**Background**

A consumer brand sells remote-control toys to beginners aged 14 and over. It wants a quadcopter in the shape of a twin-engined fighter jet, for flying in rooms and in calm air outdoors. The craft will be made under contract. The brand supplies its own 2.4 GHz handset and a USB charging lead. This is a cheap product, and cost weighs heavily in every choice.

**Goals**

- It reads as a fighter from above, from below and standing on its wheels.
- It flies 0.085 h (about 5 minutes) on a charge, at a mean of 18 W from a 3.7 V battery.
- Full thrust at 3.7 V is at least 1.4 times the flying weight.
- It holds its height when the stick is released. The rotors stop when a blade is blocked or the signal is lost.
- When it drifts into a wall or a person, the body touches first and not the blades.
- The owner changes the battery by hand, and replaces a worn motor with a small screwdriver, without cutting or gluing.
- Two lights show from below.

**Constraints**

- 200,000 a year.
- Flying mass 68 g, battery included.
- Ready to fly, it fits a packing space of 350 × 300 × 80 mm.
- The battery is charged outside the craft. The charging lead has a keyed two-pole BT3.0 connector, 7.2 × 4.2 mm in section.
- Radio reach 50 m.
- Use at 0 to 40 °C.
- The battery stays shut in after a flat 1 m drop onto a hard floor.

---

### What 68 g asks of four rotors

Mass decides most of this design. My sum for the build is 78 g, so I size the drives for that: 19.5 g of thrust per rotor in hover. The thrust target then asks for 1.4 × 78 / 4 = 27 g at full throttle.

The energy is tight but workable. 18 W for 0.085 h is 1.53 Wh. A 500 mAh cell at 3.7 V holds 1.85 Wh, so a flight uses 83% of it.

The load cases are hover heat, full thrust, a blocked blade, and a hard landing with the battery pressing on its door.

### Fitting four ducts into a fighter

A duct through the body guards each blade and lets the wing stay a wing. The rotors stand in a plus: one behind the cockpit, one in each wing, one ahead of the nozzles.

| Choice | Taken | Alternative | Why it loses |
|---|---|---|---|
| Rotor layout | Plus | X, two ducts side by side in front | Two 60 mm ducts with 3 mm walls need 129 mm of width, where the forebody is about 90 mm. The fighter outline is lost. |
| Body | Solid bead foam, 11.6 g with fins | Hollow PP shell, 0.7 mm | Two skins over about 260 cm² weigh 2 × 260 × 0.07 × 0.9 = 33 g, before any duct walls. |
| Motor | 8.5 × 20 mm coreless | 7 × 20 mm coreless | It has 68% of the volume. Scaling thrust by that gives 4 × 22 / 71 = 1.2 times the weight, under the 1.4 asked. |
| Motor mounting | Removable arms | Motors glued into the foam | A worn motor could not be replaced without cutting. |

The wing ducts have a 60 mm throat and 55 mm propellers. The nose and tail ducts have 56 mm and 52 mm. The ducts widen upward, so the tip gap at blade level is about 2.8 mm in all four. Between the nose and tail ducts 130.5 − 56 = 74.5 mm remains for the battery, the board and the chassis.

Opposite rotors turn alike. The smaller pair has the coarser pitch, 30 mm against 25 mm, so that the drag torques cancel.

### Drive: what is needed and what is there

The propeller sits directly on the motor shaft. A motor gives 0.755 mN·m/A and has an assumed 0.42 Ω.

- **Hover:** 1.15 mN·m at 19,400 rpm, about 1.6 A. The winding loses 1.6² × 0.42 = 1.1 W.
- **Full throttle:** 1.85 mN·m and 2.6 A. Pack, driver and winding leave 3.7 − 0.52 − 0.13 − 1.09 = 1.96 V, which is about 25,000 rpm. Estimated thrust is 32 g a rotor, or 37 g on a fresh cell.
- **Blocked blade:** the processor limits the current to 4.1 A, so torque stays near 3 mN·m, and after 50 ms cuts all four motors. Cutting the blocked one alone would leave three turning, where the brief wants the rotors to stop.
- **Bearings:** the motor's own bushes carry the 0.36 N of thrust.
- **Structure:** that thrust puts 0.36 × 30.3 = 11 N·mm on a wing arm's root. Its U section, with a section modulus of about 9 mm³, then sees 1.2 N/mm², where PP yields near 25. Flight loads therefore do not size the arms.

Two windows through pod and cap bare each can to the propeller's air. I estimate 31 K over ambient in hover.

### Foam clamped round a hidden chassis

Foam will not hold screws, so a PP frame enters from below and a spine cover closes from above. Four screws pull them together. The cover's bosses land on the frame's posts, so the foam is squeezed by 0.2 mm and no more.

Each motor sits in a pod at the end of a channel-shaped arm. The arm slides between two ribs of the frame, under two lips, and takes one screw from below. The wing arms are cranked 4.2 mm lower at the pod, because the wing's outer rim is low.

The craft stands on three wheels. The wing motors' caps clear the floor by 8.8 mm, and a skid on the belly pan runs under the nose motor.

### Battery door

The battery lies on the door. Two front hooks rest on the pan's floor and a U spring latches the rear edge. Its barb catches by 1 mm, and its thumb tab stops after 1.6 mm. A rib along the door's rear edge leads the battery's load into the latch. A rib on the pan stiffens the edge that the barb holds.

### Pieces and processes at 200,000 a year

| Piece | Material | Process | What it asks of the shape |
|---|---|---|---|
| Airframe, fins | Foam (EPP, 30 g/L) | Steam moulding | Mostly 2° draft and walls of 3 mm or more; one side core for the nozzles |
| Frame, cover, belly pan, door | PP | Injection moulding | Main walls 0.7 to 0.85 mm; the frame's undercuts formed through windows |
| Arms, arm covers | PP | Injection moulding | Arm channels open below; walls mostly 0.75 mm |
| Propellers | PP | Injection moulding | Two hands and two sizes |
| Canopy | PS | Injection moulding | Gate on a hidden stub |
| Wheel forks | ABS | Injection moulding | Side cores for the axle holes |
| Wheel hubs | PP | Injection moulding | Parted round the middle |
| Tyres | Foam (EVA) | Pressed in a mould | Parted round the crown |
| Barometer pad | Foam (polyurethane) | Foamed in a mould | Pocket open at the rim |
| Battery pad | Foam | Die cut | Flat |
| Flight board | FR4 | Four-layer board | Ground and battery rail as inner planes |

The PP is an impact copolymer, which stays tough in the cold.

Bought parts are the motors, the cell with its protection board, connectors, slide switch, two 3 mm LEDs, three rivets for axles, 16 thread-forming screws and a printed warning label.

### Leads and radio

Two leads leave the rear of each motor, climb beside the pod and run inside the arm to a plug on the board. The motors are ordered with 90 mm leads. The switch has a three-pole plug and the lamps two-pole ones, so they cannot be swapped.

The battery lead drops through the deck to a BT3.0 socket that lifts about 25 mm out of the belly, so both halves can be gripped. At full throttle the cell gives 4 × 2.6 = 10.4 A, and up to 12 A when fresh. It is rated 30 × 0.5 = 15 A.

The wire aerial lies under the plastic cover. A foam cap over the barometer keeps propeller gusts out of the height reading.

### Assembly and service

1. Glue the canopy and fins into the airframe.
2. Push the motors into their pods, lay the leads and snap on the arm covers.
3. Fit the switch and lamps to the frame, slide in the arms and screw them, then fit the board and its plugs.
4. Press the warning label onto the cover with a hot pad, so that the two fuse; glue would not hold on PP. Push the chassis into the foam. Fit the cover, then the belly pan.
5. Glue in the wheel forks and press on the propellers.
6. Fit the battery and the door.

To change the battery, press the latch, tip the door 12° and draw it out. To change a motor, take out the battery, pull off the motor's propeller and take off the pan and cover. Then undo one arm screw, unplug the leads and slide the arm into the duct. Unsnap its cover and push the motor out. The chassis stays in the foam.

### Check against the brief

| Target | Verdict |
|---|---|
| Fighter look | Fins, missiles and nozzles are fixed shapes; to be judged on first mouldings |
| 0.085 h at 18 W, 3.7 V | Uses 83% of the cell. In hover the motors take 4 × 1.6 A × 2.2 V = 14 W; with losses and electronics I estimate 4.4 A × 3.7 V = 16.3 W; to be tested |
| Thrust 1.4 × weight | 4 × 32 / 78 = 1.6 estimated; to be tested |
| Height hold, rotor stop | Sensors and current limit provided, and a blocked blade cuts all four motors; to be tested. The stop on a lost signal isn't specified yet: the firmware must cut all four then too |
| Body touches before blades | Met for a drift into a wall or a person: tips run 2.8 mm inside the ducts, and even at the wing's leading edge, the nearest, the body reaches 44 − 27.5 = 16.5 mm beyond them. A hand from above or below can still touch a blade |
| Battery by hand, motor by screwdriver | Met: latch and plug need no tool, and a motor takes nine screws |
| Two lights below | Met: two LEDs face down |
| 200,000 a year | Every made piece but the board is moulded or die cut; cavities and cycle times still to be planned |
| 68 g | **Missed: 78 g** |
| 350 × 300 × 80 mm | Met: 306 × 270 × 70 mm |
| BT3.0 charging lead | Section agrees, 7.2 × 4.2 mm. The battery carries the plug half; the brand must confirm that its lead has the socket half and the same polarity |
| 50 m reach | To be tested |
| 0 to 40 °C | Motor cans near 71 °C on a hot day by estimate; to be tested. The cell's warming at 40 °C and sag at 0 °C aren't worked out yet |
| Battery held in a 1 m drop | To be tested |
| Low cost | Not costed; needed before moulds are ordered |

The larger motors account for about 7 g of the overweight. I keep them for their thrust. Smaller ones would still leave 71 g, and I see no cheap way to 68 g. My question to the buyer: may the craft weigh 78 g?

Other weak spots remain:

- The ducts are open above and below, and in places the tips run level with the rims, so a hand laid on top can touch a blade. Grilles would burden a craft that is already 10 g too heavy, so a yellow label on the spine cover, 18 × 46 mm, and the manual tell the owner to keep fingers, hair and eyes away until the rotors stand still. The hazard stays open: I also ask the buyer whether grilles must be added despite their weight.
- If the craft tips over the nose wheel and one main wheel in a banked landing, the wing motor's cap touches the floor before the wing tip does. The arm has yet to be calculated for that blow; if it falls short, the main wheels must stand wider.
- The latch's strength is only an estimate. The load of the 1 m drop on barb, spring and hooks must be worked out before release.

design.py (build123d, millimetres) builds the pieces and their assembly, and ends with product, the parts list, where each made piece names the folder of its shop programs. Its other words: bodies: what moves as one, the first standing still; joins: how the copies of a body hold; joints: a tree, each at 0 in the pose drawn; after: joints that move first; holds_by: the pair that keeps a setting, or hand, or load; lifted: off the floor for this move; cables: drawn only; order: each copy with the way it comes from, and how far; show: about six seconds of the product at work; comes_out: pulls right out; limbs: a latch, tab or flap that bends as part of its piece; yearly: how many are made in a year; spec: the ratings, loads, sizes and flows of such a product; turn: leaves its place by turning; drives: what moves each axis; balances: it walks, flies, swims or balances. Part 1 of 2:

FILE: design.py
"""Fighter-jet quadcopter. Nose toward -y, wheels on z = 0, origin under the line of the wing rotors."""
import functools
import math
from bisect import bisect
from itertools import accumulate

from build123d import *


# Outlines are lists of corners (u, v) or (u, v, radius); those of the airframe give its +x side.
DRAFT, FOAM_DRAFT = 0.7, 2
SHUT_OFF = 3.5  # lean of the windows and notches in which one half of a mould shuts on the other
WALL, PAN_WALL, FRAME_WALL = 0.75, 0.7, 0.85  # arms and caps, belly, frame
RISE = 7.5

# Rotors: nose and tail turn clockwise seen from above, the wings anticlockwise
NOSE_Y, TAIL_Y, WING_X = -69, 61.5, 66.5
KEEL_DUCT, WING_DUCT = 56, 60
KEEL_PROP, WING_PROP = 52, 55
KEEL_PITCH, WING_PITCH = 30, 25  # the smaller pair is coarser, so that the drag torques cancel
KEEL_POD, WING_POD = 30.9, 25.4
KEEL_SEAT, WING_SEAT = 21.5, 20.2  # height of the arms' seats in the frame
KEEL_ARM, WING_ARM = (KEEL_DUCT, KEEL_POD, KEEL_SEAT), (WING_DUCT, WING_POD, WING_SEAT)
ROTORS = {  # x, y, heading of the arm from the pod, duct bore, top of the pod, seat of the arm
    "nose": (0, NOSE_Y, 90, *KEEL_ARM), "tail": (0, TAIL_Y, -90, *KEEL_ARM), "left": (WING_X, 0, 180, *WING_ARM), "right": (-WING_X, 0, 0, *WING_ARM)}

# Airframe
EPP_DENSITY = 0.03  # g/cm3 of the bead foam of airframe and fins
PARTING, EDGE_Z, PANEL_Z, BELLY_Z, KEEL_Z, SPONSON_Z = 25, 22, 20.3, 17, 15, 13.5
PLAN = [(0, -121), (10, -121), (37.6, -100.8, 3), (46, -64.6, 20), (123.5, -16.4), (123.5, 46.5), (117.8, 46.5), (117.8, 42.5), (114.5, 37.4),
        (55.3, 59.3, 3), (55.3, 65.2, 3), (85.4, 85, 3), (85.4, 110.3, 4), (74.2, 117, 4), (33, 105.4, 4), (28, 107), (9, 107), (6, 108), (0, 108)]
BACK_X = (0, 12, 24, 34, 47, 66, 90, 126)
BACK = {  # height of the upper skin at each BACK_X, for each y
    -124: (33.0, 32.5, 29.8, 28.2, 27.5, 27.2, 27.0, 26.8), -100: (37.0, 36.3, 33.0, 30.3, 28.5, 27.5, 27.2, 26.8),
    -69: (39.8, 39.0, 36.0, 33.0, 30.5, 28.8, 27.6, 26.8), -36: (40.5, 40.0, 37.8, 34.8, 32.0, 30.2, 28.8, 27.0),
    0: (40.6, 40.1, 38.1, 35.4, 32.8, 31.3, 30.0, 27.0), 32: (40.5, 40.0, 38.0, 35.3, 33.0, 31.4, 29.8, 27.0),
    62: (39.4, 39.0, 37.2, 34.9, 32.8, 31.3, 29.4, 27.0), 92: (37.4, 37.0, 35.8, 34.0, 32.3, 31.0, 29.5, 27.0),
    122: (36.3, 36.0, 34.8, 33.0, 31.8, 30.6, 29.4, 27.0)}
SPINE = [(0, 43.7, 40), (9.7, 42.3), (12.8, 40.9), (14.4, 40.9), (16, 41.3, 2), (18.4, 39.9), (20, 39, 8), (25, 36.4), (25, 32)]  # x, z
SPINE_Y = (-52, 44)
NOSE = [  # y, half width, underside, top, fullness above and below, height of the widest line
    (-178.4, 0.9, 29.2, 30.8, 2, 2, 30), (-178, 2.2, 28.1, 32, 2, 2, 30), (-176.7, 3.7, 26.6, 33.7, 2, 2, 29.9), (-174, 5.6, 24.6, 36.2, 2.1, 2, 29.7),
    (-168, 8, 21.7, 40, 2.2, 2.1, 29.2), (-160, 10, 19.2, 43.8, 2.3, 2.3, 28.5), (-150, 11.7, 17.2, 47.2, 2.3, 2.5, 27.6), (-137, 13.2, 15.8, 49.3, 2.3, 2.8, 26.5),
    (-124, 14.4, 15.6, 48.4, 2.3, 2.8, 25.3), (-110, 15.2, 16.4, 44.6, 2.3, 2.6, 25), (-99, 15.6, 17.4, 41, 2.3, 2.4, 25), (-88, 15.6, 18, 38.5, 2.3, 2.4, 25)]
ENGINE_X, ENGINE_Z, ENGINE_END = 17.6, 30.5, 111.3
ENGINE = [(68, 11.2, 16.2, 41.2, 2, 3, ENGINE_Z), (86, 11.2, 16, 41.7, 2, 3, ENGINE_Z), (101, 11.3, 16.4, 42.2, 2, 2.9, ENGINE_Z),
          (108, 11.2, 18.2, 42, 2, 2.4, ENGINE_Z), (ENGINE_END, 10.2, 20.3, 40.7, 2, 2, ENGINE_Z)]
MISSILE_X, MISSILE_TAIL, MISSILE_RINGS = 125.6, 47.4, (-3.3, 16.1)
MISSILE_NOSE = [(0, -37.3), (2.4, -35.3), (4.6, -29.5), (5.9, -22), (6.4, -12)]  # radius, y
MISSILE_BODY = [(6.4, -3.3), (6.2, 16.1), (5.9, 31), (4.6, MISSILE_TAIL - 0.3), (0, MISSILE_TAIL)]
MISSILE_FIN = [(3, 29), (9.4, 36.6), (9.4, 46.9), (3, 46.9)]  # radius, y
MISSILE_KEEL = 5.5  # reach of the lower fin
MISSILE_FIN_T = 3  # the least wall of the foam
WING_PANEL = [(0, -63.5), (40.6, -63.5), (127, -8.6), (127, 38.5), (107, 38.5), (107, 34.8), (51, 55.3, 3), (51, 66.3, 3), (82.5, 87.7), (82.5, 78), (95, 78),
              (95, 125), (61.5, 125), (61.5, 109.4), (34, 102), (22, 102), (14, 104), (0, 104)]
PANEL_BEVEL = 2.4
BELLY_ROOT = [(0, -115), (12, -115), (36.2, -98.6), (47.5, -27), (50.5, 16), (49.8, 34), (31.5, 37), (31, 51), (0, 51)]
BELLY_FLAT = [(0, -112.3), (11.2, -112.3), (35, -97), (37, -20), (48, 18), (48, 32), (30, 35), (29.5, 49), (0, 49)]
KEEL = [(0, -130.5), (10.4, -129), (10.6, -90), (0, -90)]
SPONSON_ROOT = [(29.8, 36.5), (36, 33.5), (43.2, 33.5), (43.2, 53), (48.8, 57.5), (48.8, 73), (43, 86), (35, 86), (29.8, 73)]
SPONSON_FLAT = [(31.6, 39.6), (36.5, 37.2), (42.8, 37.2), (42.8, 53.6), (47.4, 57.3), (47.4, 72.5), (45.5, 76), (33.5, 76), (31.6, 72.5)]
GILLS = [([(6.4, -155), (14, -156), (14, -148.2), (9.2, -148.6)], 22.6), ([(7.8, -148.6), (15, -148.6), (15, -141), (8.4, -141.6)], 20.8),
         ([(8.4, -140.6), (15, -140), (15, -133.6), (8.6, -133.6)], 20), ([(8.4, -133), (16, -134.4), (16, -127), (11.4, -128)], 22)]  # scoops under the nose: outline, roof
DIMPLES = [(6.7, -158.6, 4, 23), (24.5, -101.8, 3.6, 19), (32, -97.3, 3.6, 19.6), (27.8, -91, 3.6, 19), (31.8, -25, 3.6, 18), (49, 89.8, 4.4, 21.8),
           (78.7, 106.8, 4, 22), (125.3, -31, 2.6, 23.6), (125.6, -19.7, 1.8, 20.4), (110.2, 35.4, 2.2, 22.5), (103, 29.8, 2.2, 21), (68.5, 41.2, 3, 21.3),
           (104.4, 6, 1.8, 21), (58, -52.2, 1.6, 21.3), (ENGINE_X, 98.5, 3.6, 17.4), (ENGINE_X, 98.5, 1.9, 21)]  # x, y, diameter, floor
STUDS, STUD_D, STUD_H = DIMPLES[4:7], 1.9, 0.8  # dimples with a stud on their floor
VENTS, VENT_Y = (37.2, 38.9, 40.6, 42.3), (28.6, 30)  # little slots ahead of each main wheel
PLATES = [  # raised panels under the wing: outline, face
    ([(105.6, 27, 1.5), (96, 27), (65, 38.4, 2.5), (66.8, 45.4, 2.5), (105.6, 32.2, 1)], 19.1),
    ([(108.3, -0.8), (121, -0.8), (121, 12.6), (105.4, 12.6), (101.8, 6.4, 1), (103, 3.8, 1), (108.3, 3.8)], 19.1),
    ([(111.2, 15.6, 1.5), (117.3, 15.6, 1.5), (117.3, 22.4, 1.5), (111.2, 22.4, 1.5)], 19.1),
    ([(78.3, 42.4), (82, 41.2), (82.6, 47.8), (78.8, 49.3)], 20.1), ([(36, 30.4), (43.5, 30.4), (43.5, 38), (36, 38)], 14.6),
    ([(41, 55), (42.6, 55), (42.6, 63), (41, 63)], 12.4)]
EDGE_PLATE = [(55.6, -59.6), (62, -56.6), (67.8, -52.2), (68.4, -50), (67, -46), (56.6, -51.2)]
TIP_SLOTS = [(110.4, 113.4, 1, 11), (113.2, 114.8, 17.4, 20.8)]
TIP_ROLL = (117.4, 0.5, 11.5, 1.4)  # x, from y, to y, radius
PANEL_LINES = [
    [(35.5, -66), (47, -58.6), (83, -37), (116.5, -16.2)], [(36, -55), (42.4, -47), (55, -34.5)], [(54, -39), (77, -34), (85.3, -29.5), (112, -13), (113, -5.7)],
    [(51.5, 37), (59, 34)], [(51, 52.8), (77, 42), (100.5, 26.2), (113, 24.5)], [(90, 41.5), (116, 32)],
    [(51, 70), (70.3, 86), (76.5, 86), (75.4, 95.7)], [(52.7, 87.9), (69.8, 90), (69.4, 96.3), (77.2, 99.2)], [(69, 100), (62, 101), (59.5, 97.6)],
    [(34.5, 102.8), (57.4, 109), (76, 113)], [(49.3, 95.9), (57.4, 103)], [(81.5, 89.6), (81, 107)], [(31.5, -26.6), (52, -25.6)],
    [(17.5, -112.6), (32.3, -101.8)], [(17, -106.5), (23.7, -100)], [(25, -103.6), (32.6, -97.4)], [(26.3, -97), (35.5, -86)]]
LINE_W, LINE_DEPTH = 0.9, 0.7
UNDER_LINES = [([(-7, 97.5), (7, 97.5)], PANEL_Z), ([(28, 98), (34.6, 98.4)], PANEL_Z), ([(70.6, 36.4), (72.6, 43.4)], 19.1)]  # line, face
CANOPY, CANOPY_Z, CANOPY_T = [(0, -108.3), (10.2, -108.3, 4), (9.1, -138, 55), (4, -157.2, 4.6), (0, -157.2)], 44.2, 0.85
STUB_D, CANOPY_STUB, COVER_STUB = 1.3, (0, -126, 41), (0, -6)  # stubs under canopy and cover take the gates, clear of the foam

# Fins
FIN_X, PLINTH_Z, PLINTH_W, PLINTH_Y = 40.8, 40, 13.4, (31, 85.5)
FIN = [(34.5, 0), (84, 0), (80.5, 22.5, 1), (56, 22.5, 7), (35.2, 3.6, 2)]  # y, height over the plinth
FIN_ROOT, FIN_TIP = 11.6, 7.8
FIN_LINES, PLINTH_SEAMS = [[(46, 3), (59, 17.5)], [(61, 3), (71, 19)]], (55.7, 66)
TENON_Y, TENON_T, TENON_H = (42, 78), 5, 6

# Hollows of the airframe
BAY, WAIST, HATCH, LEAD_WAY = (18, -36, 29.3), (23.3, -19, 23), (15, -25.6, 19), (17, -3, 3)  # half width, from y, to y
BAY_ROOF, NOTCH_ROOF, NOTCH_W = 34, 31, 10.3
COCKPIT, COCKPIT_FLOOR, MORTISE_FLOOR = [(0, -111.5), (7, -111.5, 4), (6.4, -138, 30), (3.4, -152, 3), (0, -152)], 25.5, 26
LAMP, LAMP_Z, LAMP_RING, LAMP_WAY, LAMP_WAY_W = (32, -48.5), 22.5, 5.2, (11.5, -33.3), 3.2
SQUEEZE = 0.2  # of the foam, by the cover

# Nozzles, moulded with the airframe to keep the tail light
NOZZLE_L, NOZZLE_ROOT, NOZZLE_TIP, NOZZLE_BORE, NOZZLE_CUP, NOZZLE_RING, FLUTES = 16.2, 20, 17.4, 14.2, 8, 11, 5
NOZZLE_THROAT = 11.4  # the cup narrows just inside its mouth, so that beads fill its wall

# Thread-forming screws: 1.7 in the cover, 1.4 elsewhere
BIG, SMALL, BIG_PILOT, SMALL_PILOT = 1.7, 1.4, 1.35, 1.1

# Cover
COVER = (18, -34, 28.5)
COVER_SCREWS = [(14, -30), (14, 25)]
COVER_T, BOSS_D, POST_TOP = 0.7, 5.2, 35.2
LABEL, LABEL_T = (9, -26, 20), 0.1  # the warning on the cover's crown, between the screws

# Frame
DECK, DECK_Z, RIB_H, ROOT_R = (16.8, -34, 27.5), KEEL_SEAT, 3, 0.4
LIP_AT, LIP_L, LIP_OUT = 10.5, 2.5, 1.3  # two lips hold each arm's tenon down
BOARD_Z, BOARD_T, BOARD_HOLE, BOARD_SCREWS = 26, 0.8, 1.7, [(12.7, -11), (12.7, 9)]
BOARD = [(-15.5, -23, 1.5), (15.5, -23, 1.5), (15.5, 20.6, 1.5), (5.6, 20.6, 1.5), (5.6, 15.6, 1), (-15.5, 15.6, 1.5)]

# Upright sockets on the board: middle of the two pins, and heading. Plus is the pin at -y of a socket's own frame
MOTOR_SOCKETS = {"nose": (0, -19.2, -90), "tail": (0, 11.7, 90), "left": (11.3, 0, 0), "right": (-11.3, 0, 180)}  # BT2.0
SOCKETS = {"left lamp": (12, -20.6, 90), "right lamp": (-12, -20.6, 90), "switch": (10.4, -15.8, 90)}  # Molex PicoBlade 53047
POLES = {"left lamp": 2, "right lamp": 2, "switch": 3}  # the switch takes the outer two of three, so that its plug and a lamp's can't be swapped
MOTOR_PITCH, MOTOR_HOLE, MOTOR_SOCKET_H, MOTOR_PLUG_OUT = 2, 1.1, 6, 3
SOCKET_PITCH, SOCKET_HOLE, SOCKET_H, PLUG_OUT = 1.25, 0.5, 4.2, 1.7
POWER, POWER_PITCH, POWER_HOLE = (10.5, 17.2), 3, 1.3  # where the battery lead is soldered in
COUPLING, COUPLING_W, COUPLING_T, POWER_SOCKET_L, POWER_PLUG_L = (-2, 26.9), 7.2, 4.2, 9, 7  # BT3.0 pair at the lead's end, on edge behind the cell
BAROMETER, AERIAL = (0, 3), (-4.7, -20.8)

# Arms, pods and motors
ARM_W, ARM_NECK, ARM_H, ARM_DROP = 8.4, 6, 5, 4.4
ARM_TENON, TENON_EDGE, ARM_SCREW, ARM_BOSS = 14, 0.3, 3, 3.1
CRANK, GUSSET, FLANGE_W, KNUCKLE = (15, 20.5), 10, 10.2, 1.4
MOTOR_D, MOTOR_L, SHAFT_D, SHAFT_OUT = 8.5, 20, 1, 5  # coreless 8.5 x 20
POD_D, POD_BORE, POD_LIP, POD_BAND = 10.3, 8.42, 0.8, 3
CAP_D, CAP_RIBS, CAP_DEPTH, CAP_H, CAP_SPOUT = 12.1, 13.6, 3.3, 14.5, 5.4
WINDOWS, WINDOW_W, WINDOW_TOP, WINDOW_H = (142, 218), 3.4, 2.4, 15.5  # slots through pod and cap, where the propeller's air cools the can
CATCH_W, CATCH_Z, CATCH_OUT = 1.3, 11, 0.7  # wedges on the pod that the cap snaps over
HUB_D, HUB_H, HUB_BORE, HUB_VENT, HUB_GAP, BLADE_Z, BLADES = 5.2, 5.5, 0.95, 0.6, 0.6, 2.7, 4
BLADE = [(0.07, 1.2, 1.2), (0.15, 2, 2), (0.25, 3.1, 3.3), (0.38, 3.7, 4.5), (0.53, 3.8, 4.8), (0.7, 3.7, 4.2), (0.85, 3.3, 3.3), (0.94, 2.9, 2.6),
         (0.98, 2.4, 2.1), (1, 1.5, 1.3)]  # share of the radius, reach of the leading and the trailing edge
BLADE_EDGE, BLADE_T = 0.62, 0.85

# Belly pan, door, switch and cell
PAN_Z, PAN_FLAT, PAN_RIM, PAN_LIP, PAN_Y, EAVES = 11, 19.5, 26.2, 0.4, (-57, 49), (-47.3, 40)
PAN_SCREWS, PAN_SEAT, PAN_PIP, PAN_TAB = [(23.5, -25), (23.5, 31.3)], 16.1, (26, 5), 1
SKID_W, SKID_T, SKID = 7, 1.1, [(-40.7, PAN_Z + PAN_WALL), (-49, PAN_Z + PAN_WALL), (-60, 5.6), (-79, 5.6)]  # y and z of its upper face
SKID_DOT = -47.6
KEEPER_RIB = (0.6, 0.9, 4)  # gap behind the latch's barb, thickness and height: carries the rear eave across the latch's opening
SKID_RIB = (0.9, 1.1)  # bears on the nose motor's cap in a knock, and keeps its vents open
DOOR, DOOR_PLAY = (18, -29, 30.5), 0.25
HOOK_W, HOOK_L, DOOR_RIB, DOOR_RIB_T, DOOR_TILT, DOOR_PULL = 4.5, 2.4, 3, 1, 12, 70
LATCH_W, LATCH_EDGE = 9.6, 35
LATCH_T, LATCH_TOP, LATCH_GAP, BARB, LATCH_SWING = 1.2, 19.2, 1.6, 1, 11.5  # the gap is the tab's way to its stop
BARB_RISE = 0.35  # the barb's face lies square to the line from the spring's bend, so that no load on the door frees it
SWITCH_Y, SWITCH_Z, SWITCH_PLATE, SWITCH_WELL, WELL_Z = -33, 13.6, (7.6, -40.7, -29.9), (11.6, 3.6), 11.6
SWITCH_L, SWITCH_W, SWITCH_H, SWITCH_LEVER, SWITCH_TRAVEL, SWITCH_PITCH = 8.5, 3.7, 3.5, 4, 2, 2.5
CLIP_W, CLIP_BARB = 3, 0.6  # two hooks of the frame hold the switch
CELL_W, CELL_L, CELL_T, CELL_Y = 25, 42, 7, -27.9
CELL_PLAY, GUIDE_T, GUIDE_RAMP = 0.5, 1.6, (1, 1.7)
CELL_PAD, PAD_R, PAD_SQUEEZE = (16, 20, 3), 1, 0.8  # stuck on the cell, it presses against the deck's ribs
AIR_PAD, AIR_POCKET = (9.4, 4.4), (3.6, 1.4)  # diameter and height; the pocket clears the barometer and its port

# Landing gear
WHEELS = {"nose": (0, -119), "left": (41.3, 46.5), "right": (-41.3, 46.5)}
TYRE_D, TYRE_W, WHEEL_HUB_D, WHEEL_HUB_L, AXLE_D, AXLE_L = 19, 9.8, 4.4, 10.3, 1.5, 13
FORK_GAP, FORK_T, FORK_W, FORK_TOP, FORK_BORE, FORK_KEY = 10.8, 1.05, 8, 16.5, 1.55, (8, 1.1, 5)

FLOOR_Z, DECK_UNDER, BOARD_TOP, AXLE_Z = PAN_Z + PAN_WALL, DECK_Z - FRAME_WALL, BOARD_Z + BOARD_T, TYRE_D / 2 - RISE
SEAT_RIBS = ARM_W / 2 + 0.1, ARM_W / 2 + 0.2 + FRAME_WALL  # inner and outer face of the ribs beside an arm
CRAFT = Pos(0, 0, RISE)
SIDE, FRONT = Plane.YZ, Plane.XZ  # sketches in (y, z), stacked along +x; in (x, z), stacked along -y
CUT, KEEP = Mode.SUBTRACT, Mode.INTERSECT
KEELS, WINGS, SIDES = ("nose", "tail"), ("left", "right"), (1, -1)
ON, UNDER = (Align.CENTER, Align.CENTER, Align.MIN), (Align.CENTER, Align.CENTER, Align.MAX)


# ---------------------------------------------------------------- sketches
def slope(degrees):
    return math.tan(math.radians(degrees))


def both(half):
    """The whole of an outline that is symmetric about x = 0. A corner on the middle line stays only if it is rounded."""
    return [p for p in half if p[0] or len(p) > 2] + [(-p[0], *p[1:]) for p in reversed(half) if p[0]]


def twins(spots):
    return [(side * x, y) for x, y in spots for side in SIDES]


def rect(u0, u1, v0, v1, r=0.0):
    return [(u0, v0, r), (u1, v0, r), (u1, v1, r), (u0, v1, r)]


def centred(size, r=0.0):
    return rect(-size[0], size[0], size[1], size[2], r)


def strip(line, width):
    """The outline of a band of that width along a line."""
    spots = [Vector(*p) for p in line]
    across = [Vector(a.Y - b.Y, b.X - a.X).normalized() for a, b in zip(spots, spots[1:])]
    out = [(m + n) * (width / 2 / (1 + m.dot(n))) for m, n in zip([across[0], *across], [*across, across[-1]])]
    return [(p.X, p.Y) for p in [s + o for s, o in zip(spots, out)] + [s - o for s, o in zip(spots, out)][::-1]]


def sketch(corners, level=0.0, inset=0.0, plane=Plane.XY):
    """A face of lines and corner arcs, level along the plane's normal, drawn in all round by inset."""
    spots = [Vector(p[0], p[1], level) for p in corners]
    hand = math.copysign(1, sum(a.cross(b).Z for a, b in zip(spots, spots[1:] + spots[:1])))
    bends = []
    for corner, before, spot, after in zip(corners, spots[-1:] + spots[:-1], spots, spots[1:] + spots[:1]):
        a, b = (spot - before).normalized(), (after - spot).normalized()
        spot += Vector(-a.Y - b.Y, a.X + b.X) * (hand * inset / (1 + a.dot(b)))
        if len(corner) > 2 and corner[2]:
            turn = math.atan2(a.cross(b).Z, a.dot(b))
            r = max(corner[2] - inset * math.copysign(1, turn * hand), 0.1)
            leg = r * math.tan(abs(turn) / 2)
            bends.append([spot - a * leg, spot + (b - a).normalized() * (math.hypot(leg, r) - r), spot + b * leg])
        else:
            bends.append([spot])
    edges = []
    for bend, following in zip(bends, bends[1:] + bends[:1]):
        edges += [Edge.make_three_point_arc(*bend)] if len(bend) > 1 else []
        edges.append(Edge.make_line(bend[-1], following[0]))
    return plane * Face(Wire(edges))


def drafted(corners, *levels, draft=DRAFT, inset=0.0, plane=Plane.XY):
    """Sketches for a ruled loft: full size at the first level, and leaning in by draft toward each of the others."""
    return [sketch(corners, z, inset + abs(z - levels[0]) * slope(draft), plane) for z in sorted(levels)]


def tapered(corners, *levels, **how):
    """The solid through those sketches."""
    return Solid.make_loft([face.outer_wire() for face in drafted(corners, *levels, **how)], True)


def shut_off(corners, top, parting, foot, draft=DRAFT, inset=0.0):
    """A notch that opens downward: by SHUT_OFF as far as the mould's parting, and by draft from there on."""
    wide = inset - (top - parting) * slope(SHUT_OFF)
    return Solid.make_loft([face.outer_wire() for face in (*drafted(corners, parting, foot, draft=-draft, inset=wide), sketch(corners, top, inset))], True)


def slab(corners, start, end, inset=0.0, plane=Plane.XY):
    return Solid.extrude(sketch(corners, start, inset, plane), plane.z_dir * (end - start))


def pin(d, start, end, draft=DRAFT):
    """A round post or core pin on the z axis: d across at start, leaning in by draft toward end."""
    base = Plane((0, 0, start), x_dir=(1, 0, 0), z_dir=(0, 0, math.copysign(1, end - start)))
    high = abs(end - start)
    return Solid.make_cone(d / 2, d / 2 - high * slope(draft), high, base) if draft else Solid.make_cylinder(d / 2, high, base)


def section(y, half, low, high, above, below, mid):
    """A cross-section of the nose or an engine: two superellipse arcs that meet at the widest line."""
    edges, turns = [], [k * math.pi / 400 for k in range(401)]
    for rise, power in ((high - mid, above), (low - mid, below)):
        lean = slope(FOAM_DRAFT) * abs(rise)
        ups = [abs(math.sin(t)) ** (2 / power) if 0 < k < 400 else 0 for k, t in enumerate(turns)]
        fine = [Vector((half - lean * u) * math.copysign(abs(math.cos(t)) ** (2 / power), math.cos(t)), y, mid + rise * u) for t, u in zip(turns, ups)]
        run = [0, *accumulate((b - a).length for a, b in zip(fine, fine[1:]))]
        spots = [(bisect(run, s := run[-1] * k / 12) - 1, s) for k in range(1, 12)]
        points = [fine[0], *(fine[i] + (fine[i + 1] - fine[i]) * ((s - run[i]) / (run[i + 1] - run[i])) for i, s in spots), fine[-1]]
        ways = [Vector(-lean, 0, way * rise).normalized() * (run[-1] / 12) for way in (1, -1)]
        edges.append(Edge.make_spline(points, ways, parameters=list(range(13)), scale=False))
    return Face(Wire(edges))


def sections(rows, count):
    """Sections at even steps, on curves that pass through the rows and never overshoot them."""
    steps = [math.hypot(b[0] - a[0], max(abs(v - u) for u, v in zip(a[1:4], b[1:4]))) for a, b in zip(rows, rows[1:])]
    rates = [[(v - u) / h for u, v in zip(a, b)] for a, b, h in zip(rows, rows[1:], steps)]
    slopes = [rates[0], *([2 * p * q / (p + q) if p * q > 0 else 0 for p, q in zip(a, b)] for a, b in zip(rates, rates[1:])), rates[-1]]
    faces = []
    for i in range(count):
        s, k = i * sum(steps) / (count - 1), 0
        while k < len(steps) - 1 and s > steps[k]:
            s, k = s - steps[k], k + 1
        t, h = s / steps[k], steps[k]
        faces.append(section(*((1 + 2 * t) * (1 - t) ** 2 * a + t * (1 - t) ** 2 * h * p + t * t * (3 - 2 * t) * b + t * t * (t - 1) * h * q
                               for a, b, p, q in zip(rows[k], rows[k + 1], slopes[k], slopes[k + 1]))))
    return faces


# ---------------------------------------------------------------- airframe
@functools.cache
def nose_body(wall=0.0):
    rows = [(y, half - wall, low + wall, high - wall * 1.08, *rest) for y, half, low, high, *rest in NOSE[4:]] if wall else NOSE
    with BuildPart() as nose:
        loft(sections(rows, 16 if wall else 30))
    return nose.part


@functools.cache
def back_body():
    """All that lies under the upper skin of wings and fuselage."""
    stations, faces = [-x for x in BACK_X[:0:-1]] + list(BACK_X), []
    for y, heights in BACK.items():
        skin = [Vector(x, y, z) for x, z in zip(stations, heights[:0:-1] + heights)]
        under = [skin[-1], Vector(stations[-1], y, EDGE_Z), Vector(stations[0], y, EDGE_Z), skin[0]]
        faces.append(Face(Wire([Edge.make_spline(skin, parameters=stations), *(Edge.make_line(a, b) for a, b in zip(under, under[1:]))])))
    with BuildPart() as back:
        loft(faces)
    return back.part


def spine_body(drop=0.0):
    return slab(both([(x, z - drop, *r) for x, z, *r in SPINE]), -SPINE_Y[1], -SPINE_Y[0], plane=FRONT)


def canopy_seat(play=0.0):
    """Narrows downward, so that the canopy's rim stands square to the nose."""
    return Solid.make_loft([sketch(both(CANOPY), CANOPY_Z + up, -play - up * slope(30)).outer_wire() for up in (-5, 6)], True)


def duct_body(bore, flare):
    """The duct's throat lies at the parting; it opens by 5 degrees upward and by flare downward."""
    r = bore / 2
    return Solid.revolve(sketch([(0, 10), (r + (PARTING - 10) * slope(flare), 10), (r, PARTING), (r + 30 * slope(5), PARTING + 30), (0, PARTING + 30)], plane=FRONT), 360, Axis.Z)


def missile_body():
    """A wing-tip missile about the y axis, with two ring grooves and three fins."""
    with BuildPart() as missile:
        with BuildSketch():
            with BuildLine():
                Spline(*MISSILE_NOSE, tangents=[(1, 0.1), (0, 1)])
                rings = [p for r, y in MISSILE_BODY for p in ([(r, y - 0.7), (r - 0.9, y), (r, y + 0.7)] if y in MISSILE_RINGS else [(r, y)])]
                Polyline(MISSILE_NOSE[-1], *rings, MISSILE_NOSE[0])
            make_face()
        revolve(axis=Axis.Y)
        loft(drafted(MISSILE_FIN, 0, -MISSILE_FIN_T / 2, MISSILE_FIN_T / 2, draft=FOAM_DRAFT), ruled=True)
        (r0, y0), (r1, y1), (_, end), _ = MISSILE_FIN
        for way, reach in ((1, r1), (-1, MISSILE_KEEL)):
            loft([sketch(rect(-1.75, 1.75, y0, end), way * r0), sketch(rect(-1.5, 1.5, y0 + (y1 - y0) * (reach - r0) / (r1 - r0), end - 0.3), way * reach)], ruled=True)
    return missile.part


def bay_plan():
    """Wider at the waist, between the frame's ears, as far as the belly pan hides it."""
    (w, front, rear), (wide, start, end) = BAY, WAIST
    return both([(w, front, 3), (w, start, 2), (wide, start, 3), (wide, end, 3), (w, end, 2), (w, rear, 3)])


def notches():
    """Through the walls of the ducts, for the keel arms and the wing arms."""
    half = NOTCH_W / 2
    return [shut_off(plan, NOTCH_ROOF, PARTING, 14, 1) for plan in (rect(-half, half, NOSE_Y + 20, TAIL_Y - 20), rect(20 - WING_X, WING_X - 20, -half, half))]


def ear_line(x, y, beyond=0.0):
    """Middle of the frame's ear that reaches out to a screw of the belly pan."""
    return [(12, min(y, COVER_SCREWS[1][1])), (x - 4, y - 0.8), (x + beyond, y)]


def wheel_well():
    """A recess over a wheel, with the seat of its fork and a slot for the fork's key."""
    half, (w, t, h) = FORK_GAP / 2 + FORK_T + 0.25, FORK_KEY
    with BuildPart() as well:
        loft(drafted(rect(-5.8, 5.8, -10.2, 10.2, 3.5), FORK_TOP - 0.4, AXLE_Z, draft=-FOAM_DRAFT), ruled=True)
        loft(drafted(rect(-half, half, -FORK_W / 2 - 0.1, FORK_W / 2 + 0.1), FORK_TOP, AXLE_Z, draft=-1), ruled=True)
        loft(drafted(rect(-w / 2, w / 2, -t / 2, t / 2), FORK_TOP, FORK_TOP + h + 0.5, inset=-0.05), ruled=True)
    return well.part


def engine_place():
    """At the end of the +x engine, with z aft and y down."""
    return Location((ENGINE_X, ENGINE_END, ENGINE_Z), (-90, 0, 0))


def nozzle_body():
    """A fluted cone with a cup in its end; z runs aft from the end of the engine."""
    root, tip, bore, throat, floor = NOZZLE_ROOT / 2, NOZZLE_TIP / 2, NOZZLE_BORE / 2, NOZZLE_THROAT / 2, NOZZLE_L - NOZZLE_CUP
    with BuildPart() as nozzle:
        revolve(sketch([(0, 0), (root, 0), (root - 0.6, NOZZLE_RING), (root - 0.85, NOZZLE_RING + 0.2), (tip, NOZZLE_L, 0.7), (bore, NOZZLE_L, 0.4),
                        (throat, NOZZLE_L - 2, 2), (throat - 0.25, floor, 1), (1.4, floor), (1.3, floor + 0.5), (0, floor + 0.5)], plane=FRONT), Axis.Z)
        flute = Solid.make_loft([sketch([(-0.6, r + 0.3), (0, r - deep), (0.6, r + 0.3)], z).outer_wire() for r, deep, z in ((root - 0.05, 0.3, 1), (tip + 0.3, 0.75, NOZZLE_L + 0.1))], True)
        with PolarLocations(0, FLUTES):
            add(flute, mode=CUT)
    return nozzle.part


def lamp_line(side=1):
    """Middle of the frame's outrigger from a lamp to the deck."""
    return [(side * x, y) for x, y in (LAMP, LAMP_WAY)]


def make_airframe():
    """Built on the +x side and mirrored."""
    with BuildPart() as airframe:
        # wings, tailplanes and shoulders: the upper skin and the bevelled lower panel, trimmed to the plan
        add(back_body())
        loft([sketch(both(WING_PANEL), PANEL_Z, PANEL_BEVEL), sketch(both(WING_PANEL), EDGE_Z)], ruled=True)
        loft(drafted(both(PLAN), PARTING, BELLY_Z, 45, draft=FOAM_DRAFT), ruled=True, mode=KEEP)

        # fuselage, missile, and engine with its nozzle
        add([nose_body(), spine_body(), missile_body().moved(Pos(MISSILE_X, 0, PARTING))])
        with BuildPart():
            loft([face.moved(Pos(ENGINE_X, 0, 0)) for face in sections(ENGINE, 12)])
            add(nozzle_body().moved(engine_place()))

        # belly, keel, sponson, the fin's plinth and the raised panels
        with BuildPart():
            loft([sketch(both(BELLY_FLAT), BELLY_Z), sketch(both(BELLY_ROOT), EDGE_Z + 0.3)], ruled=True)
            loft(drafted(both(KEEL), EDGE_Z, KEEL_Z, draft=5), ruled=True)
            loft([sketch(SPONSON_FLAT, SPONSON_Z), sketch(SPONSON_ROOT, PANEL_Z + 0.5)], ruled=True)
            loft(drafted(rect(FIN_X - PLINTH_W / 2, FIN_X + PLINTH_W / 2, *PLINTH_Y, 0.8), 31, PLINTH_Z, draft=3), ruled=True)
            for corners, face in PLATES:
                loft(drafted(corners, EDGE_Z + 0.5, face, draft=FOAM_DRAFT), ruled=True)
            loft(drafted(EDGE_PLATE, PARTING, 19.6, 28, draft=FOAM_DRAFT), ruled=True)
            x, y = WHEELS["left"]  # a pad backs the outer half of the fork's bridge
            add(tapered(rect(x, x + FORK_GAP / 2 + FORK_T, y - FORK_W / 2, y + FORK_W / 2), FORK_TOP, EDGE_Z, draft=-FOAM_DRAFT))
            x, y0, y1, r = TIP_ROLL
            add(pin(2 * r, y0, y1, 0).moved(Location((x, 0, PANEL_Z - 1), (-90, 0, 0))))

        # ducts, with the bay between them and the notches that take the arms
        with BuildPart(mode=CUT):
            add([duct_body(KEEL_DUCT, 8).moved(Location((0, y, 0), (0, 0, 180))) for y in (NOSE_Y, TAIL_Y)])
            add(duct_body(WING_DUCT, 14).moved(Pos(WING_X, 0, 0)))
            loft(drafted(bay_plan(), BAY_ROOF, 14, draft=-1), ruled=True)
            add(notches())
            for x, y in PAN_SCREWS:
                loft(drafted(strip(ear_line(x, y, 2.1), 5), DECK_Z, 14, draft=-1), ruled=True)

            # hatch with room for the wing motors' leads, seat of the cover and holes for its bosses
            loft(drafted(centred(HATCH, 3), BAY_ROOF - 1, 46, draft=-FOAM_DRAFT), ruled=True)
            loft(drafted(centred(LEAD_WAY, 1), BAY_ROOF - 1, 46, draft=-1), ruled=True)
            add(slab(centred(COVER, 2.5), 36, 46, -0.15) - spine_body(COVER_T - SQUEEZE))
            with Locations(*COVER_SCREWS):
                add(pin(BOSS_D, BAY_ROOF - 1, 46, -1))

            # room for a lamp and its outrigger
            with Locations(LAMP):
                add(pin(LAMP_RING + 0.1, LAMP_Z + 4.5, 14, -1))
            loft(drafted(strip(lamp_line(), LAMP_WAY_W + 0.1), LAMP_Z + 4, 14, draft=-1), ruled=True)

        # seats of the canopy, fin and wheels; the foam is cored out under canopy and fin
        with BuildPart(mode=CUT):
            add(canopy_seat(0.1) - nose_body(CANOPY_T))
            loft(drafted(both(COCKPIT), 50, COCKPIT_FLOOR, draft=FOAM_DRAFT), ruled=True)
            loft(drafted(rect(FIN_X - TENON_T / 2, FIN_X + TENON_T / 2, *TENON_Y), PLINTH_Z, MORTISE_FLOOR, draft=FOAM_DRAFT, inset=-0.1), ruled=True)
            with Locations(WHEELS["nose"], WHEELS["left"]):
                add(wheel_well())

        # panel lines and the plinth's seams above; seams, scoops, dimples and slots below
        with BuildPart(mode=CUT):
            add([slab(strip(line, LINE_W), PARTING, 45) for line in PANEL_LINES])
            add(back_body().moved(Pos(0, 0, -LINE_DEPTH)), mode=CUT)
        with BuildPart(mode=CUT):
            inner = FIN_X - PLINTH_W / 2
            for y in PLINTH_SEAMS:
                loft(drafted(rect(inner - 1, inner + LINE_DEPTH, y - LINE_W / 2, y + LINE_W / 2), 35.6, PLINTH_Z + 1, draft=-FOAM_DRAFT), ruled=True)
            add([slab(strip(line, LINE_W), 14, face + LINE_DEPTH) for line, face in UNDER_LINES])
            add([slab(rect(x - LINE_W / 2, x + LINE_W / 2, *VENT_Y), 14, BELLY_Z + 1) for x in VENTS])
            for corners, roof in GILLS:
                loft(drafted(corners, 14, roof, draft=FOAM_DRAFT), ruled=True)
            add([pin(d + 0.3, 14, floor, FOAM_DRAFT).moved(Pos(x, y, 0)) for x, y, d, floor in DIMPLES])
            add([pin(STUD_D, floor, floor - STUD_H, 10).moved(Pos(x, y, 0)) for x, y, _, floor in STUDS], mode=CUT)
            for slot in TIP_SLOTS:
                loft(drafted(rect(*slot, 0.6), PARTING, 18, 32, draft=-FOAM_DRAFT), ruled=True)

        split(bisect_by=Plane.YZ, keep=Keep.TOP)
        mirror(about=Plane.YZ)
    return airframe.part


def make_fin():
    """The same on both sides; z = 0 is the top of the plinth."""
    height = FIN[2][1]
    with BuildPart() as fin:
        loft(drafted(FIN, 0, -FIN_ROOT / 2, FIN_ROOT / 2, draft=1, plane=SIDE), ruled=True)
        thickness = [(FIN_ROOT / 2 - 0.01, 0), (FIN_TIP / 2, height - 0.8), (FIN_TIP / 2 - 0.9, height + 0.1)]
        add(slab(both(thickness), -PLINTH_Y[1], -PLINTH_Y[0], plane=FRONT), mode=KEEP)
        with BuildPart(mode=Mode.PRIVATE) as lines:
            add([slab(strip(line, LINE_W + 0.3), -FIN_ROOT, FIN_ROOT, plane=SIDE) for line in FIN_LINES])
            add(slab(both(thickness), -PLINTH_Y[1], -PLINTH_Y[0], LINE_DEPTH, FRONT), mode=CUT)
        add(lines.part, mode=CUT)
        loft(drafted(rect(-TENON_T / 2, TENON_T / 2, *TENON_Y), 0.2, -TENON_H, draft=FOAM_DRAFT), ruled=True)
    return fin.part


def make_canopy():
    with BuildPart() as canopy:
        add(nose_body())
        add(canopy_seat(), mode=KEEP)
        add(nose_body(CANOPY_T), mode=CUT)
        with BuildPart():
            with Locations(CANOPY_STUB[:2]):
                add(pin(STUB_D, CANOPY_STUB[2], 50, -1))
            add(nose_body(CANOPY_T / 2), mode=KEEP)
    return canopy.part


def make_cover():
    with BuildPart() as cover:
        add(spine_body())
        add(slab(centred(COVER, 2.5), 36, 46), mode=KEEP)
        add(spine_body(COVER_T), mode=CUT)
        with BuildPart(mode=Mode.PRIVATE) as bosses:
            with Locations(*twins(COVER_SCREWS)):
                add(pin(BOSS_D, 42, POST_TOP))
            with Locations(COVER_STUB):
                add(pin(STUB_D, POST_TOP, 45, -1))
            add(spine_body(COVER_T / 2), mode=KEEP)
        add(bosses.part)
        with Locations(*twins(COVER_SCREWS)):
            add([pin(3.45, POST_TOP + 1, 45, -DRAFT), pin(BIG + 0.2, POST_TOP, 45, 0)], mode=CUT)
    return cover.part


# ---------------------------------------------------------------- chassis
def rotor_place(name, z=0.0):
    """On a rotor's axis, with x along its arm toward the fuselage."""
    x, y, heading, *_ = ROTORS[name]
    return Location((x, y, z), (0, 0, heading))


def arm_root(bore):
    """From the rotor's axis to the face of the arm's flange."""
    return bore / 2 + 0.3


def lip_windows(name):
    """Holes under the two lips of an arm's seat, through which the mould forms their undersides."""
    bore, _, seat = ROTORS[name][3:]
    start, inner, high = arm_root(bore) + LIP_AT, SEAT_RIBS[0], ARM_H + 2

    def plan(side, drop):
        free = 0.05 + drop * slope(SHUT_OFF)
        return sketch(rect(start - free, start + LIP_L + free, side * (inner - LIP_OUT - free), side * (inner + (ARM_H + drop) * slope(DRAFT))), seat + ARM_H + 0.05 - drop).outer_wire()

    return [Solid.make_loft([plan(side, 0), plan(side, high)], True).moved(rotor_place(name)) for side in SIDES]


def clip_window():
    """A hole over the barbs of the switch's two hooks."""
    high = DECK_Z + 1 - SWITCH_Z

    def plan(rise):
        x, y = CLIP_W / 2 + 0.05 + rise * slope(SHUT_OFF), SWITCH_W / 2 + 0.05 + rise * slope(DRAFT)
        return sketch(rect(-x, x, SWITCH_Y - y, SWITCH_Y + y), SWITCH_Z + rise).outer_wire()

    return Solid.make_loft([plan(0), plan(high)], True)


def rib_section(u0, u1):
    """A rib on the deck between u0 and u1, rounded at its root."""
    lean, toe, under = RIB_H * slope(DRAFT), ROOT_R + 0.05, DECK_Z - FRAME_WALL / 2
    return [(u0 - toe, under), (u0 - toe, DECK_Z), (u0, DECK_Z, ROOT_R), (u0 + lean, DECK_Z + RIB_H), (u1 - lean, DECK_Z + RIB_H), (u1, DECK_Z, ROOT_R), (u1 + toe, DECK_Z), (u1 + toe, under)]


def seat_end(name):
    """From the rotor's axis to the inner end of its arm's seat."""
    return WING_X - DECK[0] + FRAME_WALL if name in WINGS else arm_root(ROTORS[name][3]) + ARM_TENON + 1


def seat_body(name):
    """A channel with round corners, a flared mouth and two lips. The wing seats hang lower than the deck, and a wall closes their inner end."""
    bore, _, seat = ROTORS[name][3:]
    root, end, (inner, outer), top, floor = arm_root(bore), seat_end(name), SEAT_RIBS, DECK_Z + RIB_H, seat - FRAME_WALL
    wing, lean, toe = name in WINGS, RIB_H * slope(DRAFT), inner - ROOT_R - 0.1
    with BuildPart() as channel:
        add(slab(both([(outer, floor, ROOT_R + FRAME_WALL if wing else 0), (outer, DECK_Z), (outer - lean, top)]), root + 0.1, end, plane=SIDE))
        with BuildPart(mode=CUT):
            add(slab(both([(inner, seat, ROOT_R), (inner + ARM_H * slope(DRAFT), seat + ARM_H)]), root, end + 1, plane=SIDE))
            if wing:
                wall = [(root, seat), (end - FRAME_WALL, seat, ROOT_R), (end - FRAME_WALL, DECK_Z), (end + 1, DECK_Z), (end + 1, NOTCH_ROOF), (root, NOTCH_ROOF)]
                add(slab(wall, -outer, outer, plane=FRONT), mode=KEEP)
        mouth = [(root, outer + 1), (root + 1.3, outer + 1), (root + 1.3, inner + 0.3), (root + 3.5, toe)]
        add(tapered(mouth + [(x, -y) for x, y in mouth[::-1]], seat, top + 1, draft=-DRAFT), mode=CUT)
        for side in SIDES:
            add(tapered(rect(root + LIP_AT, root + LIP_AT + LIP_L, side * (inner - LIP_OUT), side * outer), DECK_Z, seat + ARM_H + 1.1))
    return channel.part


def cell_guide(width):
    """A rib under the deck whose face, at x = 0, looks toward -x; a ramp leads the cell in."""
    (out, high), foot = GUIDE_RAMP, FLOOR_Z + 0.3
    with BuildPart() as guide:
        loft(drafted(rect(0, GUIDE_T, -width / 2, width / 2), DECK_UNDER, foot), ruled=True)
        add(slab([(0, foot), (out, foot), (0, foot + high)], -width, width, plane=FRONT), mode=CUT)
    return guide.part

def make_frame():
    inner, outer = SEAT_RIBS
    with BuildPart() as frame:
        # deck, with windows, ribs and ears for the pan's screws
        extrude(sketch(centred(DECK, 2.5), DECK_UNDER), FRAME_WALL, (0, 0, 1))
        for window in (centred((3.5, -25, -6.2), 2), centred((3.5, 6.2, 13.2), 2), centred((14, -3.4, 3.4), 2), rect(6, 10.8, -28, -6.2, 1.5), rect(6, 10.8, 6.2, 25, 1.5),
                       rect(15, 20, -22, -6.2, 1.5), rect(15, 20, 6.2, 22, 1.5)):
            add(slab(window, DECK_UNDER, DECK_Z), mode=CUT)
        for x, y in COVER_SCREWS:
            add(slab(rib_section(x - FRAME_WALL / 2 - 0.05, x + FRAME_WALL / 2 + 0.05), -y, math.copysign(inner + 0.4, -y), plane=FRONT))
        for x, y in PAN_SCREWS:
            add(slab(strip(ear_line(x, y), 3.5), DECK_UNDER, DECK_Z))
        with Locations(*PAN_SCREWS):
            add(pin(3.6, DECK_Z, BELLY_Z))
            add(pin(SMALL_PILOT, BELLY_Z, DECK_Z, 0), mode=CUT)

        # outrigger with a trough for the lamp's leads, and the ring that takes the lamp
        add(slab(strip(lamp_line(), LAMP_WAY_W), DECK_UNDER, DECK_Z + 1.1))
        add(slab(strip(lamp_line(), LAMP_WAY_W - 2 * FRAME_WALL), DECK_Z, DECK_Z + 2), mode=CUT)
        with Locations(LAMP):
            add(pin(LAMP_RING + 0.6, DECK_Z, DECK_Z + 2, 0), mode=CUT)
            add(pin(LAMP_RING, DECK_Z, BELLY_Z))
            add([pin(2.96, DECK_Z, DECK_Z - 2.5, 0), pin(3.1, DECK_Z - 2.5, BELLY_Z, -1), pin(3.5, DECK_Z, DECK_Z - 0.3, 45)], mode=CUT)

        # a seat for each arm, which slides in between two ribs and under two lips, and is screwed from below
        for name in ("nose", "tail", "left"):
            bore, _, seat = ROTORS[name][3:]
            root, end = arm_root(bore), seat_end(name)
            with Locations(rotor_place(name)):
                add(seat_body(name))
                reach = WING_X + 1 if name in WINGS else abs(ROTORS[name][1]) - inner - FRAME_WALL / 2  # the ribs run on over the deck, and meet in a cross
                add([slab(rib_section(*faces), end, reach, plane=SIDE) for faces in ((inner, outer), (-outer, -inner))])
                if name in WINGS:  # a window in the long floor, behind the tenon
                    add(slab(rect(root + ARM_TENON + 1, end - 2, -2.9, 2.9, 1), seat - FRAME_WALL, seat), mode=CUT)
                add(pin(SMALL + 0.2, seat - 2, seat + 1, 0).moved(Pos(root + ARM_SCREW, 0, 0)), mode=CUT)
            add(lip_windows(name), mode=CUT)

        # posts for the cover and the board
        with Locations(*COVER_SCREWS):
            add(pin(4, DECK_Z, POST_TOP))
            add([pin(BIG_PILOT + 0.05, POST_TOP, POST_TOP - 5.2), pin(2.4, DECK_UNDER, POST_TOP - 6.2)], mode=CUT)
        with Locations(*BOARD_SCREWS):
            add(pin(3.3, DECK_Z, BOARD_Z))
            add(pin(SMALL_PILOT + 0.04, BOARD_Z, DECK_Z + 0.2), mode=CUT)

        # under the deck: guides round the cell, which also stop the door
        side, front, rear = CELL_W / 2 + CELL_PLAY, CELL_Y - CELL_PLAY, CELL_Y + CELL_L + CELL_PLAY
        for x, y, heading in ((side, -17, 0), (side, 5.5, 0), (10, front, -90), (4, rear, 90)):
            add(cell_guide(1.6).moved(Location((x, y, 0), (0, 0, heading))))

        # the switch snaps between two hooks, against four stepped ribs
        end, back, face = SWITCH_L / 2 + 0.05, SWITCH_Z + SWITCH_H, SWITCH_W / 2 + 0.05
        for side in SIDES:
            y0, y1 = SWITCH_Y + side * 0.95, SWITCH_Y + side * 2.05
            loft(drafted(rect(end - 1.3, end + 0.2, y0, y1), DECK_UNDER, back), ruled=True)
            loft(drafted(rect(end - 0.05, outer, y0, y1), DECK_UNDER, SWITCH_Z + 1.2), ruled=True)
            hook = [(face - 0.1, DECK_UNDER), (face + 1.1, DECK_UNDER), (face + 0.95, SWITCH_Z - 1.1), (face, SWITCH_Z - 1.1), (face - CLIP_BARB, SWITCH_Z - 0.2), (face - CLIP_BARB, SWITCH_Z),
                    (face - 0.1, SWITCH_Z)]
            with BuildPart():
                add(slab([(SWITCH_Y + side * y, z) for y, z in hook], -CLIP_W, CLIP_W, plane=SIDE))
                loft(drafted(rect(-CLIP_W / 2, CLIP_W / 2, SWITCH_Y - 4, SWITCH_Y + 4), DECK_UNDER, SWITCH_Z - 2), ruled=True, mode=KEEP)
        add(clip_window(), mode=CUT)

        split(bisect_by=Plane.YZ, keep=Keep.TOP)
        mirror(about=Plane.YZ)
        add(slab(rect(POWER[0] - 4.8, POWER[0] + 2.8, POWER[1] - 2, POWER[1] + 4.5, 0.8), DECK_UNDER, DECK_Z), mode=CUT)  # passes the battery lead with its socket
        add(slab(rect(outer + 0.3, 8.2, DECK[1] - 2, SWITCH_Y + 1.5, 0.8), DECK_UNDER, DECK_Z), mode=CUT)  # for the switch's leads
    return frame.part


def arm_line(pod, seat, end):
    """The arm's top from the pod to the end of its tenon: level, or cranked up to the frame."""
    low, top = pod - ARM_DROP, seat + ARM_H
    return [(0, low), *([(CRANK[0], low), (CRANK[1], top)] if top - low > 0.1 else []), (end, top)]


def arm_underside(pod, seat, end):
    foot = pod - POD_LIP - MOTOR_L + POD_BAND + 0.1
    return [(0, foot), (GUSSET - 0.5, foot), (GUSSET, pod - ARM_DROP - ARM_H), *[(x, z - ARM_H) for x, z in arm_line(pod, seat, end)[1:]]]


def arm_plan(end):
    return [(0, -ARM_NECK / 2), (6, -ARM_NECK / 2), (17, -ARM_W / 2), (end, -ARM_W / 2), (end, ARM_W / 2), (17, ARM_W / 2), (6, ARM_NECK / 2), (0, ARM_NECK / 2)]


def arm_channel(bore, pod, seat, play=0.0):
    """The cable way under the arm."""
    end = arm_root(bore) + ARM_TENON + 2
    with BuildPart() as channel:
        line = arm_line(pod, seat, end)
        roof = [(max(x, POD_D / 2 + 0.2), z) for x, z in strip(line, 2 * WALL)[::-1][:len(line)]]
        add(slab(roof + [(end, 0), (POD_D / 2 - 0.1, 0)], -ARM_W, ARM_W, plane=FRONT))
        loft(drafted(arm_plan(end), 0, NOTCH_ROOF, inset=WALL + play - seat * slope(DRAFT)), ruled=True, mode=KEEP)
    return channel.part


def pod_windows(pod):
    """Open at the foot, so that the pod is a split sleeve round the can."""
    foot = pod - POD_LIP - MOTOR_L
    plan = rect(2.5, POD_D / 2, -WINDOW_TOP / 2, WINDOW_TOP / 2)
    window = shut_off(plan, foot + WINDOW_H, foot + POD_BAND, foot - 1)
    return [window.rotate(Axis.Z, turn) for turn in WINDOWS]


def arm_body(bore, pod, seat):
    root, face, top = arm_root(bore), pod - POD_LIP, seat + ARM_H
    end, foot = root + ARM_TENON, face - MOTOR_L
    with BuildPart() as arm:
        # channel with a gusset and a chamfered tenon, notched flange, and the knuckle in front of the flange
        nose = [(end - 1, top), (end + 1, top - 0.6)]
        add(slab(arm_line(pod, seat, end)[:-1] + nose + arm_underside(pod, seat, end + 1)[::-1], -ARM_W, ARM_W, plane=FRONT))
        loft(drafted(arm_plan(end), 0, NOTCH_ROOF, inset=-seat * slope(DRAFT)), ruled=True, mode=KEEP)
        loft(drafted(rect(root, root + 1, -FLANGE_W / 2, FLANGE_W / 2), seat, NOTCH_ROOF), ruled=True)
        add(slab(rect(root - 1, root + 2, -0.7, 0.7), NOTCH_ROOF - 1.3, NOTCH_ROOF), mode=CUT)
        with Locations((root - 0.5, ARM_W / 2), (root - 0.5, -ARM_W / 2)):
            add(pin(1.8, seat, top + 0.3))
        loft(drafted([(root - 3, -3, 2.6), (root + 0.5, -3), (root + 0.5, 3), (root - 3, 3, 2.6)], top - 0.3, top + KNUCKLE, draft=5), ruled=True)
        add(arm_channel(bore, pod, seat), mode=CUT)

        # the tenon's lower edges clear the round corners of its seat
        edge = [(ARM_W / 2 - TENON_EDGE, seat), (ARM_W / 2 + TENON_EDGE, seat), (ARM_W / 2 + TENON_EDGE, seat + 2 * TENON_EDGE)]
        add([slab([(side * y, z) for y, z in edge], root + 1, end + 1, plane=SIDE) for side in SIDES], mode=CUT)

        # boss for the screw: a lead passes on each side of it, and the screw stays inside it
        with Locations((root + ARM_SCREW, 0, 0)):
            add(pin(ARM_BOSS, top - WALL, seat))
            add(pin(SMALL_PILOT + 0.04, seat, top - WALL), mode=CUT)

        # pod: the motor is pushed in from below, against the lip
        r = POD_D / 2
        revolve(sketch([(0, foot), (r - 0.25, foot), (r - 0.03, foot + 0.25), (r, foot + POD_BAND + 0.1), (r - 0.22, pod, 0.5), (0, pod)], plane=FRONT), Axis.Z)
        wedge = [(r - 0.3, foot + POD_BAND + 0.1), (r, foot + POD_BAND + 0.1), (r + CATCH_OUT, foot + CATCH_Z), (r - 0.3, foot + CATCH_Z)]
        add([slab([(side * y, z) for y, z in wedge], -CATCH_W / 2, CATCH_W / 2, plane=SIDE) for side in SIDES])
        b = POD_BORE / 2
        revolve(sketch([(0, foot), (b + 0.32, foot), (b + 0.18, foot + 0.3), (b, face - 1.5), (b, face), (2.2, face), (2.2, pod), (0, pod)], plane=FRONT), Axis.Z, mode=CUT)
        with PolarLocations(b + 0.395, 3, 60):  # straight crush ribs hold the can over the whole length of the drafted bore
            add([pin(0.8, foot + 1.2, face - 1.5, 0), pin(0.8, foot + 1.2, foot + 0.4, 16)])
        add(pod_windows(pod), mode=CUT)
    return arm.part


def make_keel_arm():
    return arm_body(*KEEL_ARM)


def make_wing_arm():
    return arm_body(*WING_ARM)


def cover_line(bore, pod, seat):
    """Outer face of an arm cover, in (x, z) from the motor's rear rim: up the spout and the gusset, and along the arm to the end of its tenon."""
    foot = pod - POD_LIP - MOTOR_L
    (x0, z0), (x1, z1), *rest = [(x, z - foot) for x, z in arm_underside(pod, seat, arm_root(bore) + ARM_TENON - 0.3)[1:]]
    return [(x0 - (x1 - x0) * (z0 + CAP_DEPTH) / (z1 - z0), -CAP_DEPTH), (x1, z1), *rest]


def cap_room():
    """Inside of the cap: the sleeve, the ledge under the motor, the room for its leads and their way out."""
    r, ledge, floor = POD_D / 2 - 0.025, MOTOR_D / 2 - 0.4, WALL - CAP_DEPTH
    with BuildPart() as room:
        revolve(sketch([(0, floor), (ledge - 0.2, floor), (ledge, 0), (r - 0.03, 0), (r, POD_BAND - 0.1), (r + 0.06, POD_BAND + 0.2), (r + 0.18, CAP_H + 1), (0, CAP_H + 1)], plane=FRONT), Axis.Z)
        loft(drafted(rect(0, GUSSET - 1.9, -1.7, 1.7, 0.5), floor, CAP_H + 1, draft=-DRAFT), ruled=True)
    return room.part


def cap_slots():
    """Open below, so that the sleeve above each is a spring hook for one of the pod's wedges."""
    plan = rect(-CATCH_W / 2 - 0.15, CATCH_W / 2 + 0.15, POD_D / 2, CAP_RIBS / 2)
    slot = shut_off(plan, CATCH_Z + 0.25, -WALL, -CAP_DEPTH - 1)
    return [slot, slot.rotate(Axis.Z, 180)]


def arm_cover_body(bore, pod, seat):
    """A cap that snaps over the pod, with a tongue that shuts the leads in over the whole length of the arm. z = 0 is the motor's rear rim."""
    r, line = CAP_D / 2, cover_line(bore, pod, seat)
    with BuildPart() as cover:
        revolve(sketch([(0, -CAP_DEPTH), (r - 1.55, -CAP_DEPTH, 0.8), (r - 1.3, -1.5), (r + 0.12, -WALL), (r - 0.04, CAP_H), (0, CAP_H)], plane=FRONT), Axis.Z)
        for turn, half in ((90, 2.15), (180, 0.6), (270, 2.15)):
            loft([face.rotate(Axis.Z, turn) for face in drafted(rect(r - 0.9, CAP_RIBS / 2 - half / 5, -half, half), -WALL, CAP_H - 0.5)], ruled=True)
        for turn, half, low in ((0, ARM_NECK / 2 + 0.4, POD_BAND), *[(turn, WINDOW_W / 2, 1) for turn in WINDOWS]):
            loft([face.rotate(Axis.Z, turn) for face in drafted(rect(1, GUSSET, -half, half), low, CAP_H + 1, draft=-1)], ruled=True, mode=CUT)
        add(cap_slots(), mode=CUT)

        # spout for the leads, and tongue with a hole for the arm's boss
        with BuildPart():
            add(slab(strip([(line[0][0], line[0][1] + 0.5), *line[1:]], 2 * WALL), -ARM_W, ARM_W, plane=FRONT))
            add(arm_channel(bore, pod, seat, 0.08).moved(Pos(0, 0, POD_LIP + MOTOR_L - pod)), mode=KEEP)
            add(pin(ARM_BOSS + 0.2, 0, CAP_H + 5, 0).moved(Pos(arm_root(bore) + ARM_SCREW, 0, 0)), mode=CUT)
            loft(drafted(rect(0, GUSSET + 1, -CAP_SPOUT / 2, CAP_SPOUT / 2), -WALL, -CAP_DEPTH, POD_BAND), ruled=True)
            add(slab([(0, -CAP_DEPTH), *line, (line[-1][0], CAP_H + 5), (0, CAP_H + 5)], -ARM_W, ARM_W, plane=FRONT), mode=KEEP)
        add(cap_room(), mode=CUT)

        # vents under the motor
        with Locations((0, 0, -CAP_DEPTH)):
            with PolarLocations(2.6, 6, 30):
                Cylinder(0.7, WALL, align=ON, mode=CUT)
            Cylinder(0.9, WALL, align=ON, mode=CUT)
    return cover.part


def make_keel_arm_cover():
    return arm_cover_body(*KEEL_ARM)


def make_wing_arm_cover():
    return arm_cover_body(*WING_ARM)


def blade_lines(diameter, pitch, hand, margin=0.0):
    """For each station of a blade along +x: its radius, and (y, z) of the camber line's two ends and middle."""
    for share, lead, trail in BLADE:
        r = share * diameter / 2
        rise = min(pitch / (2 * math.pi * r), 0.42 + 0.5 / r)
        ends = [(hand * v, BLADE_Z + v * rise) for v in (-trail - margin, lead + margin)]
        middle = ((ends[0][0] + ends[1][0]) / 2, (ends[0][1] + ends[1][1]) / 2 + 0.035 * (lead + trail))
        yield r, ends[0], middle, ends[1]
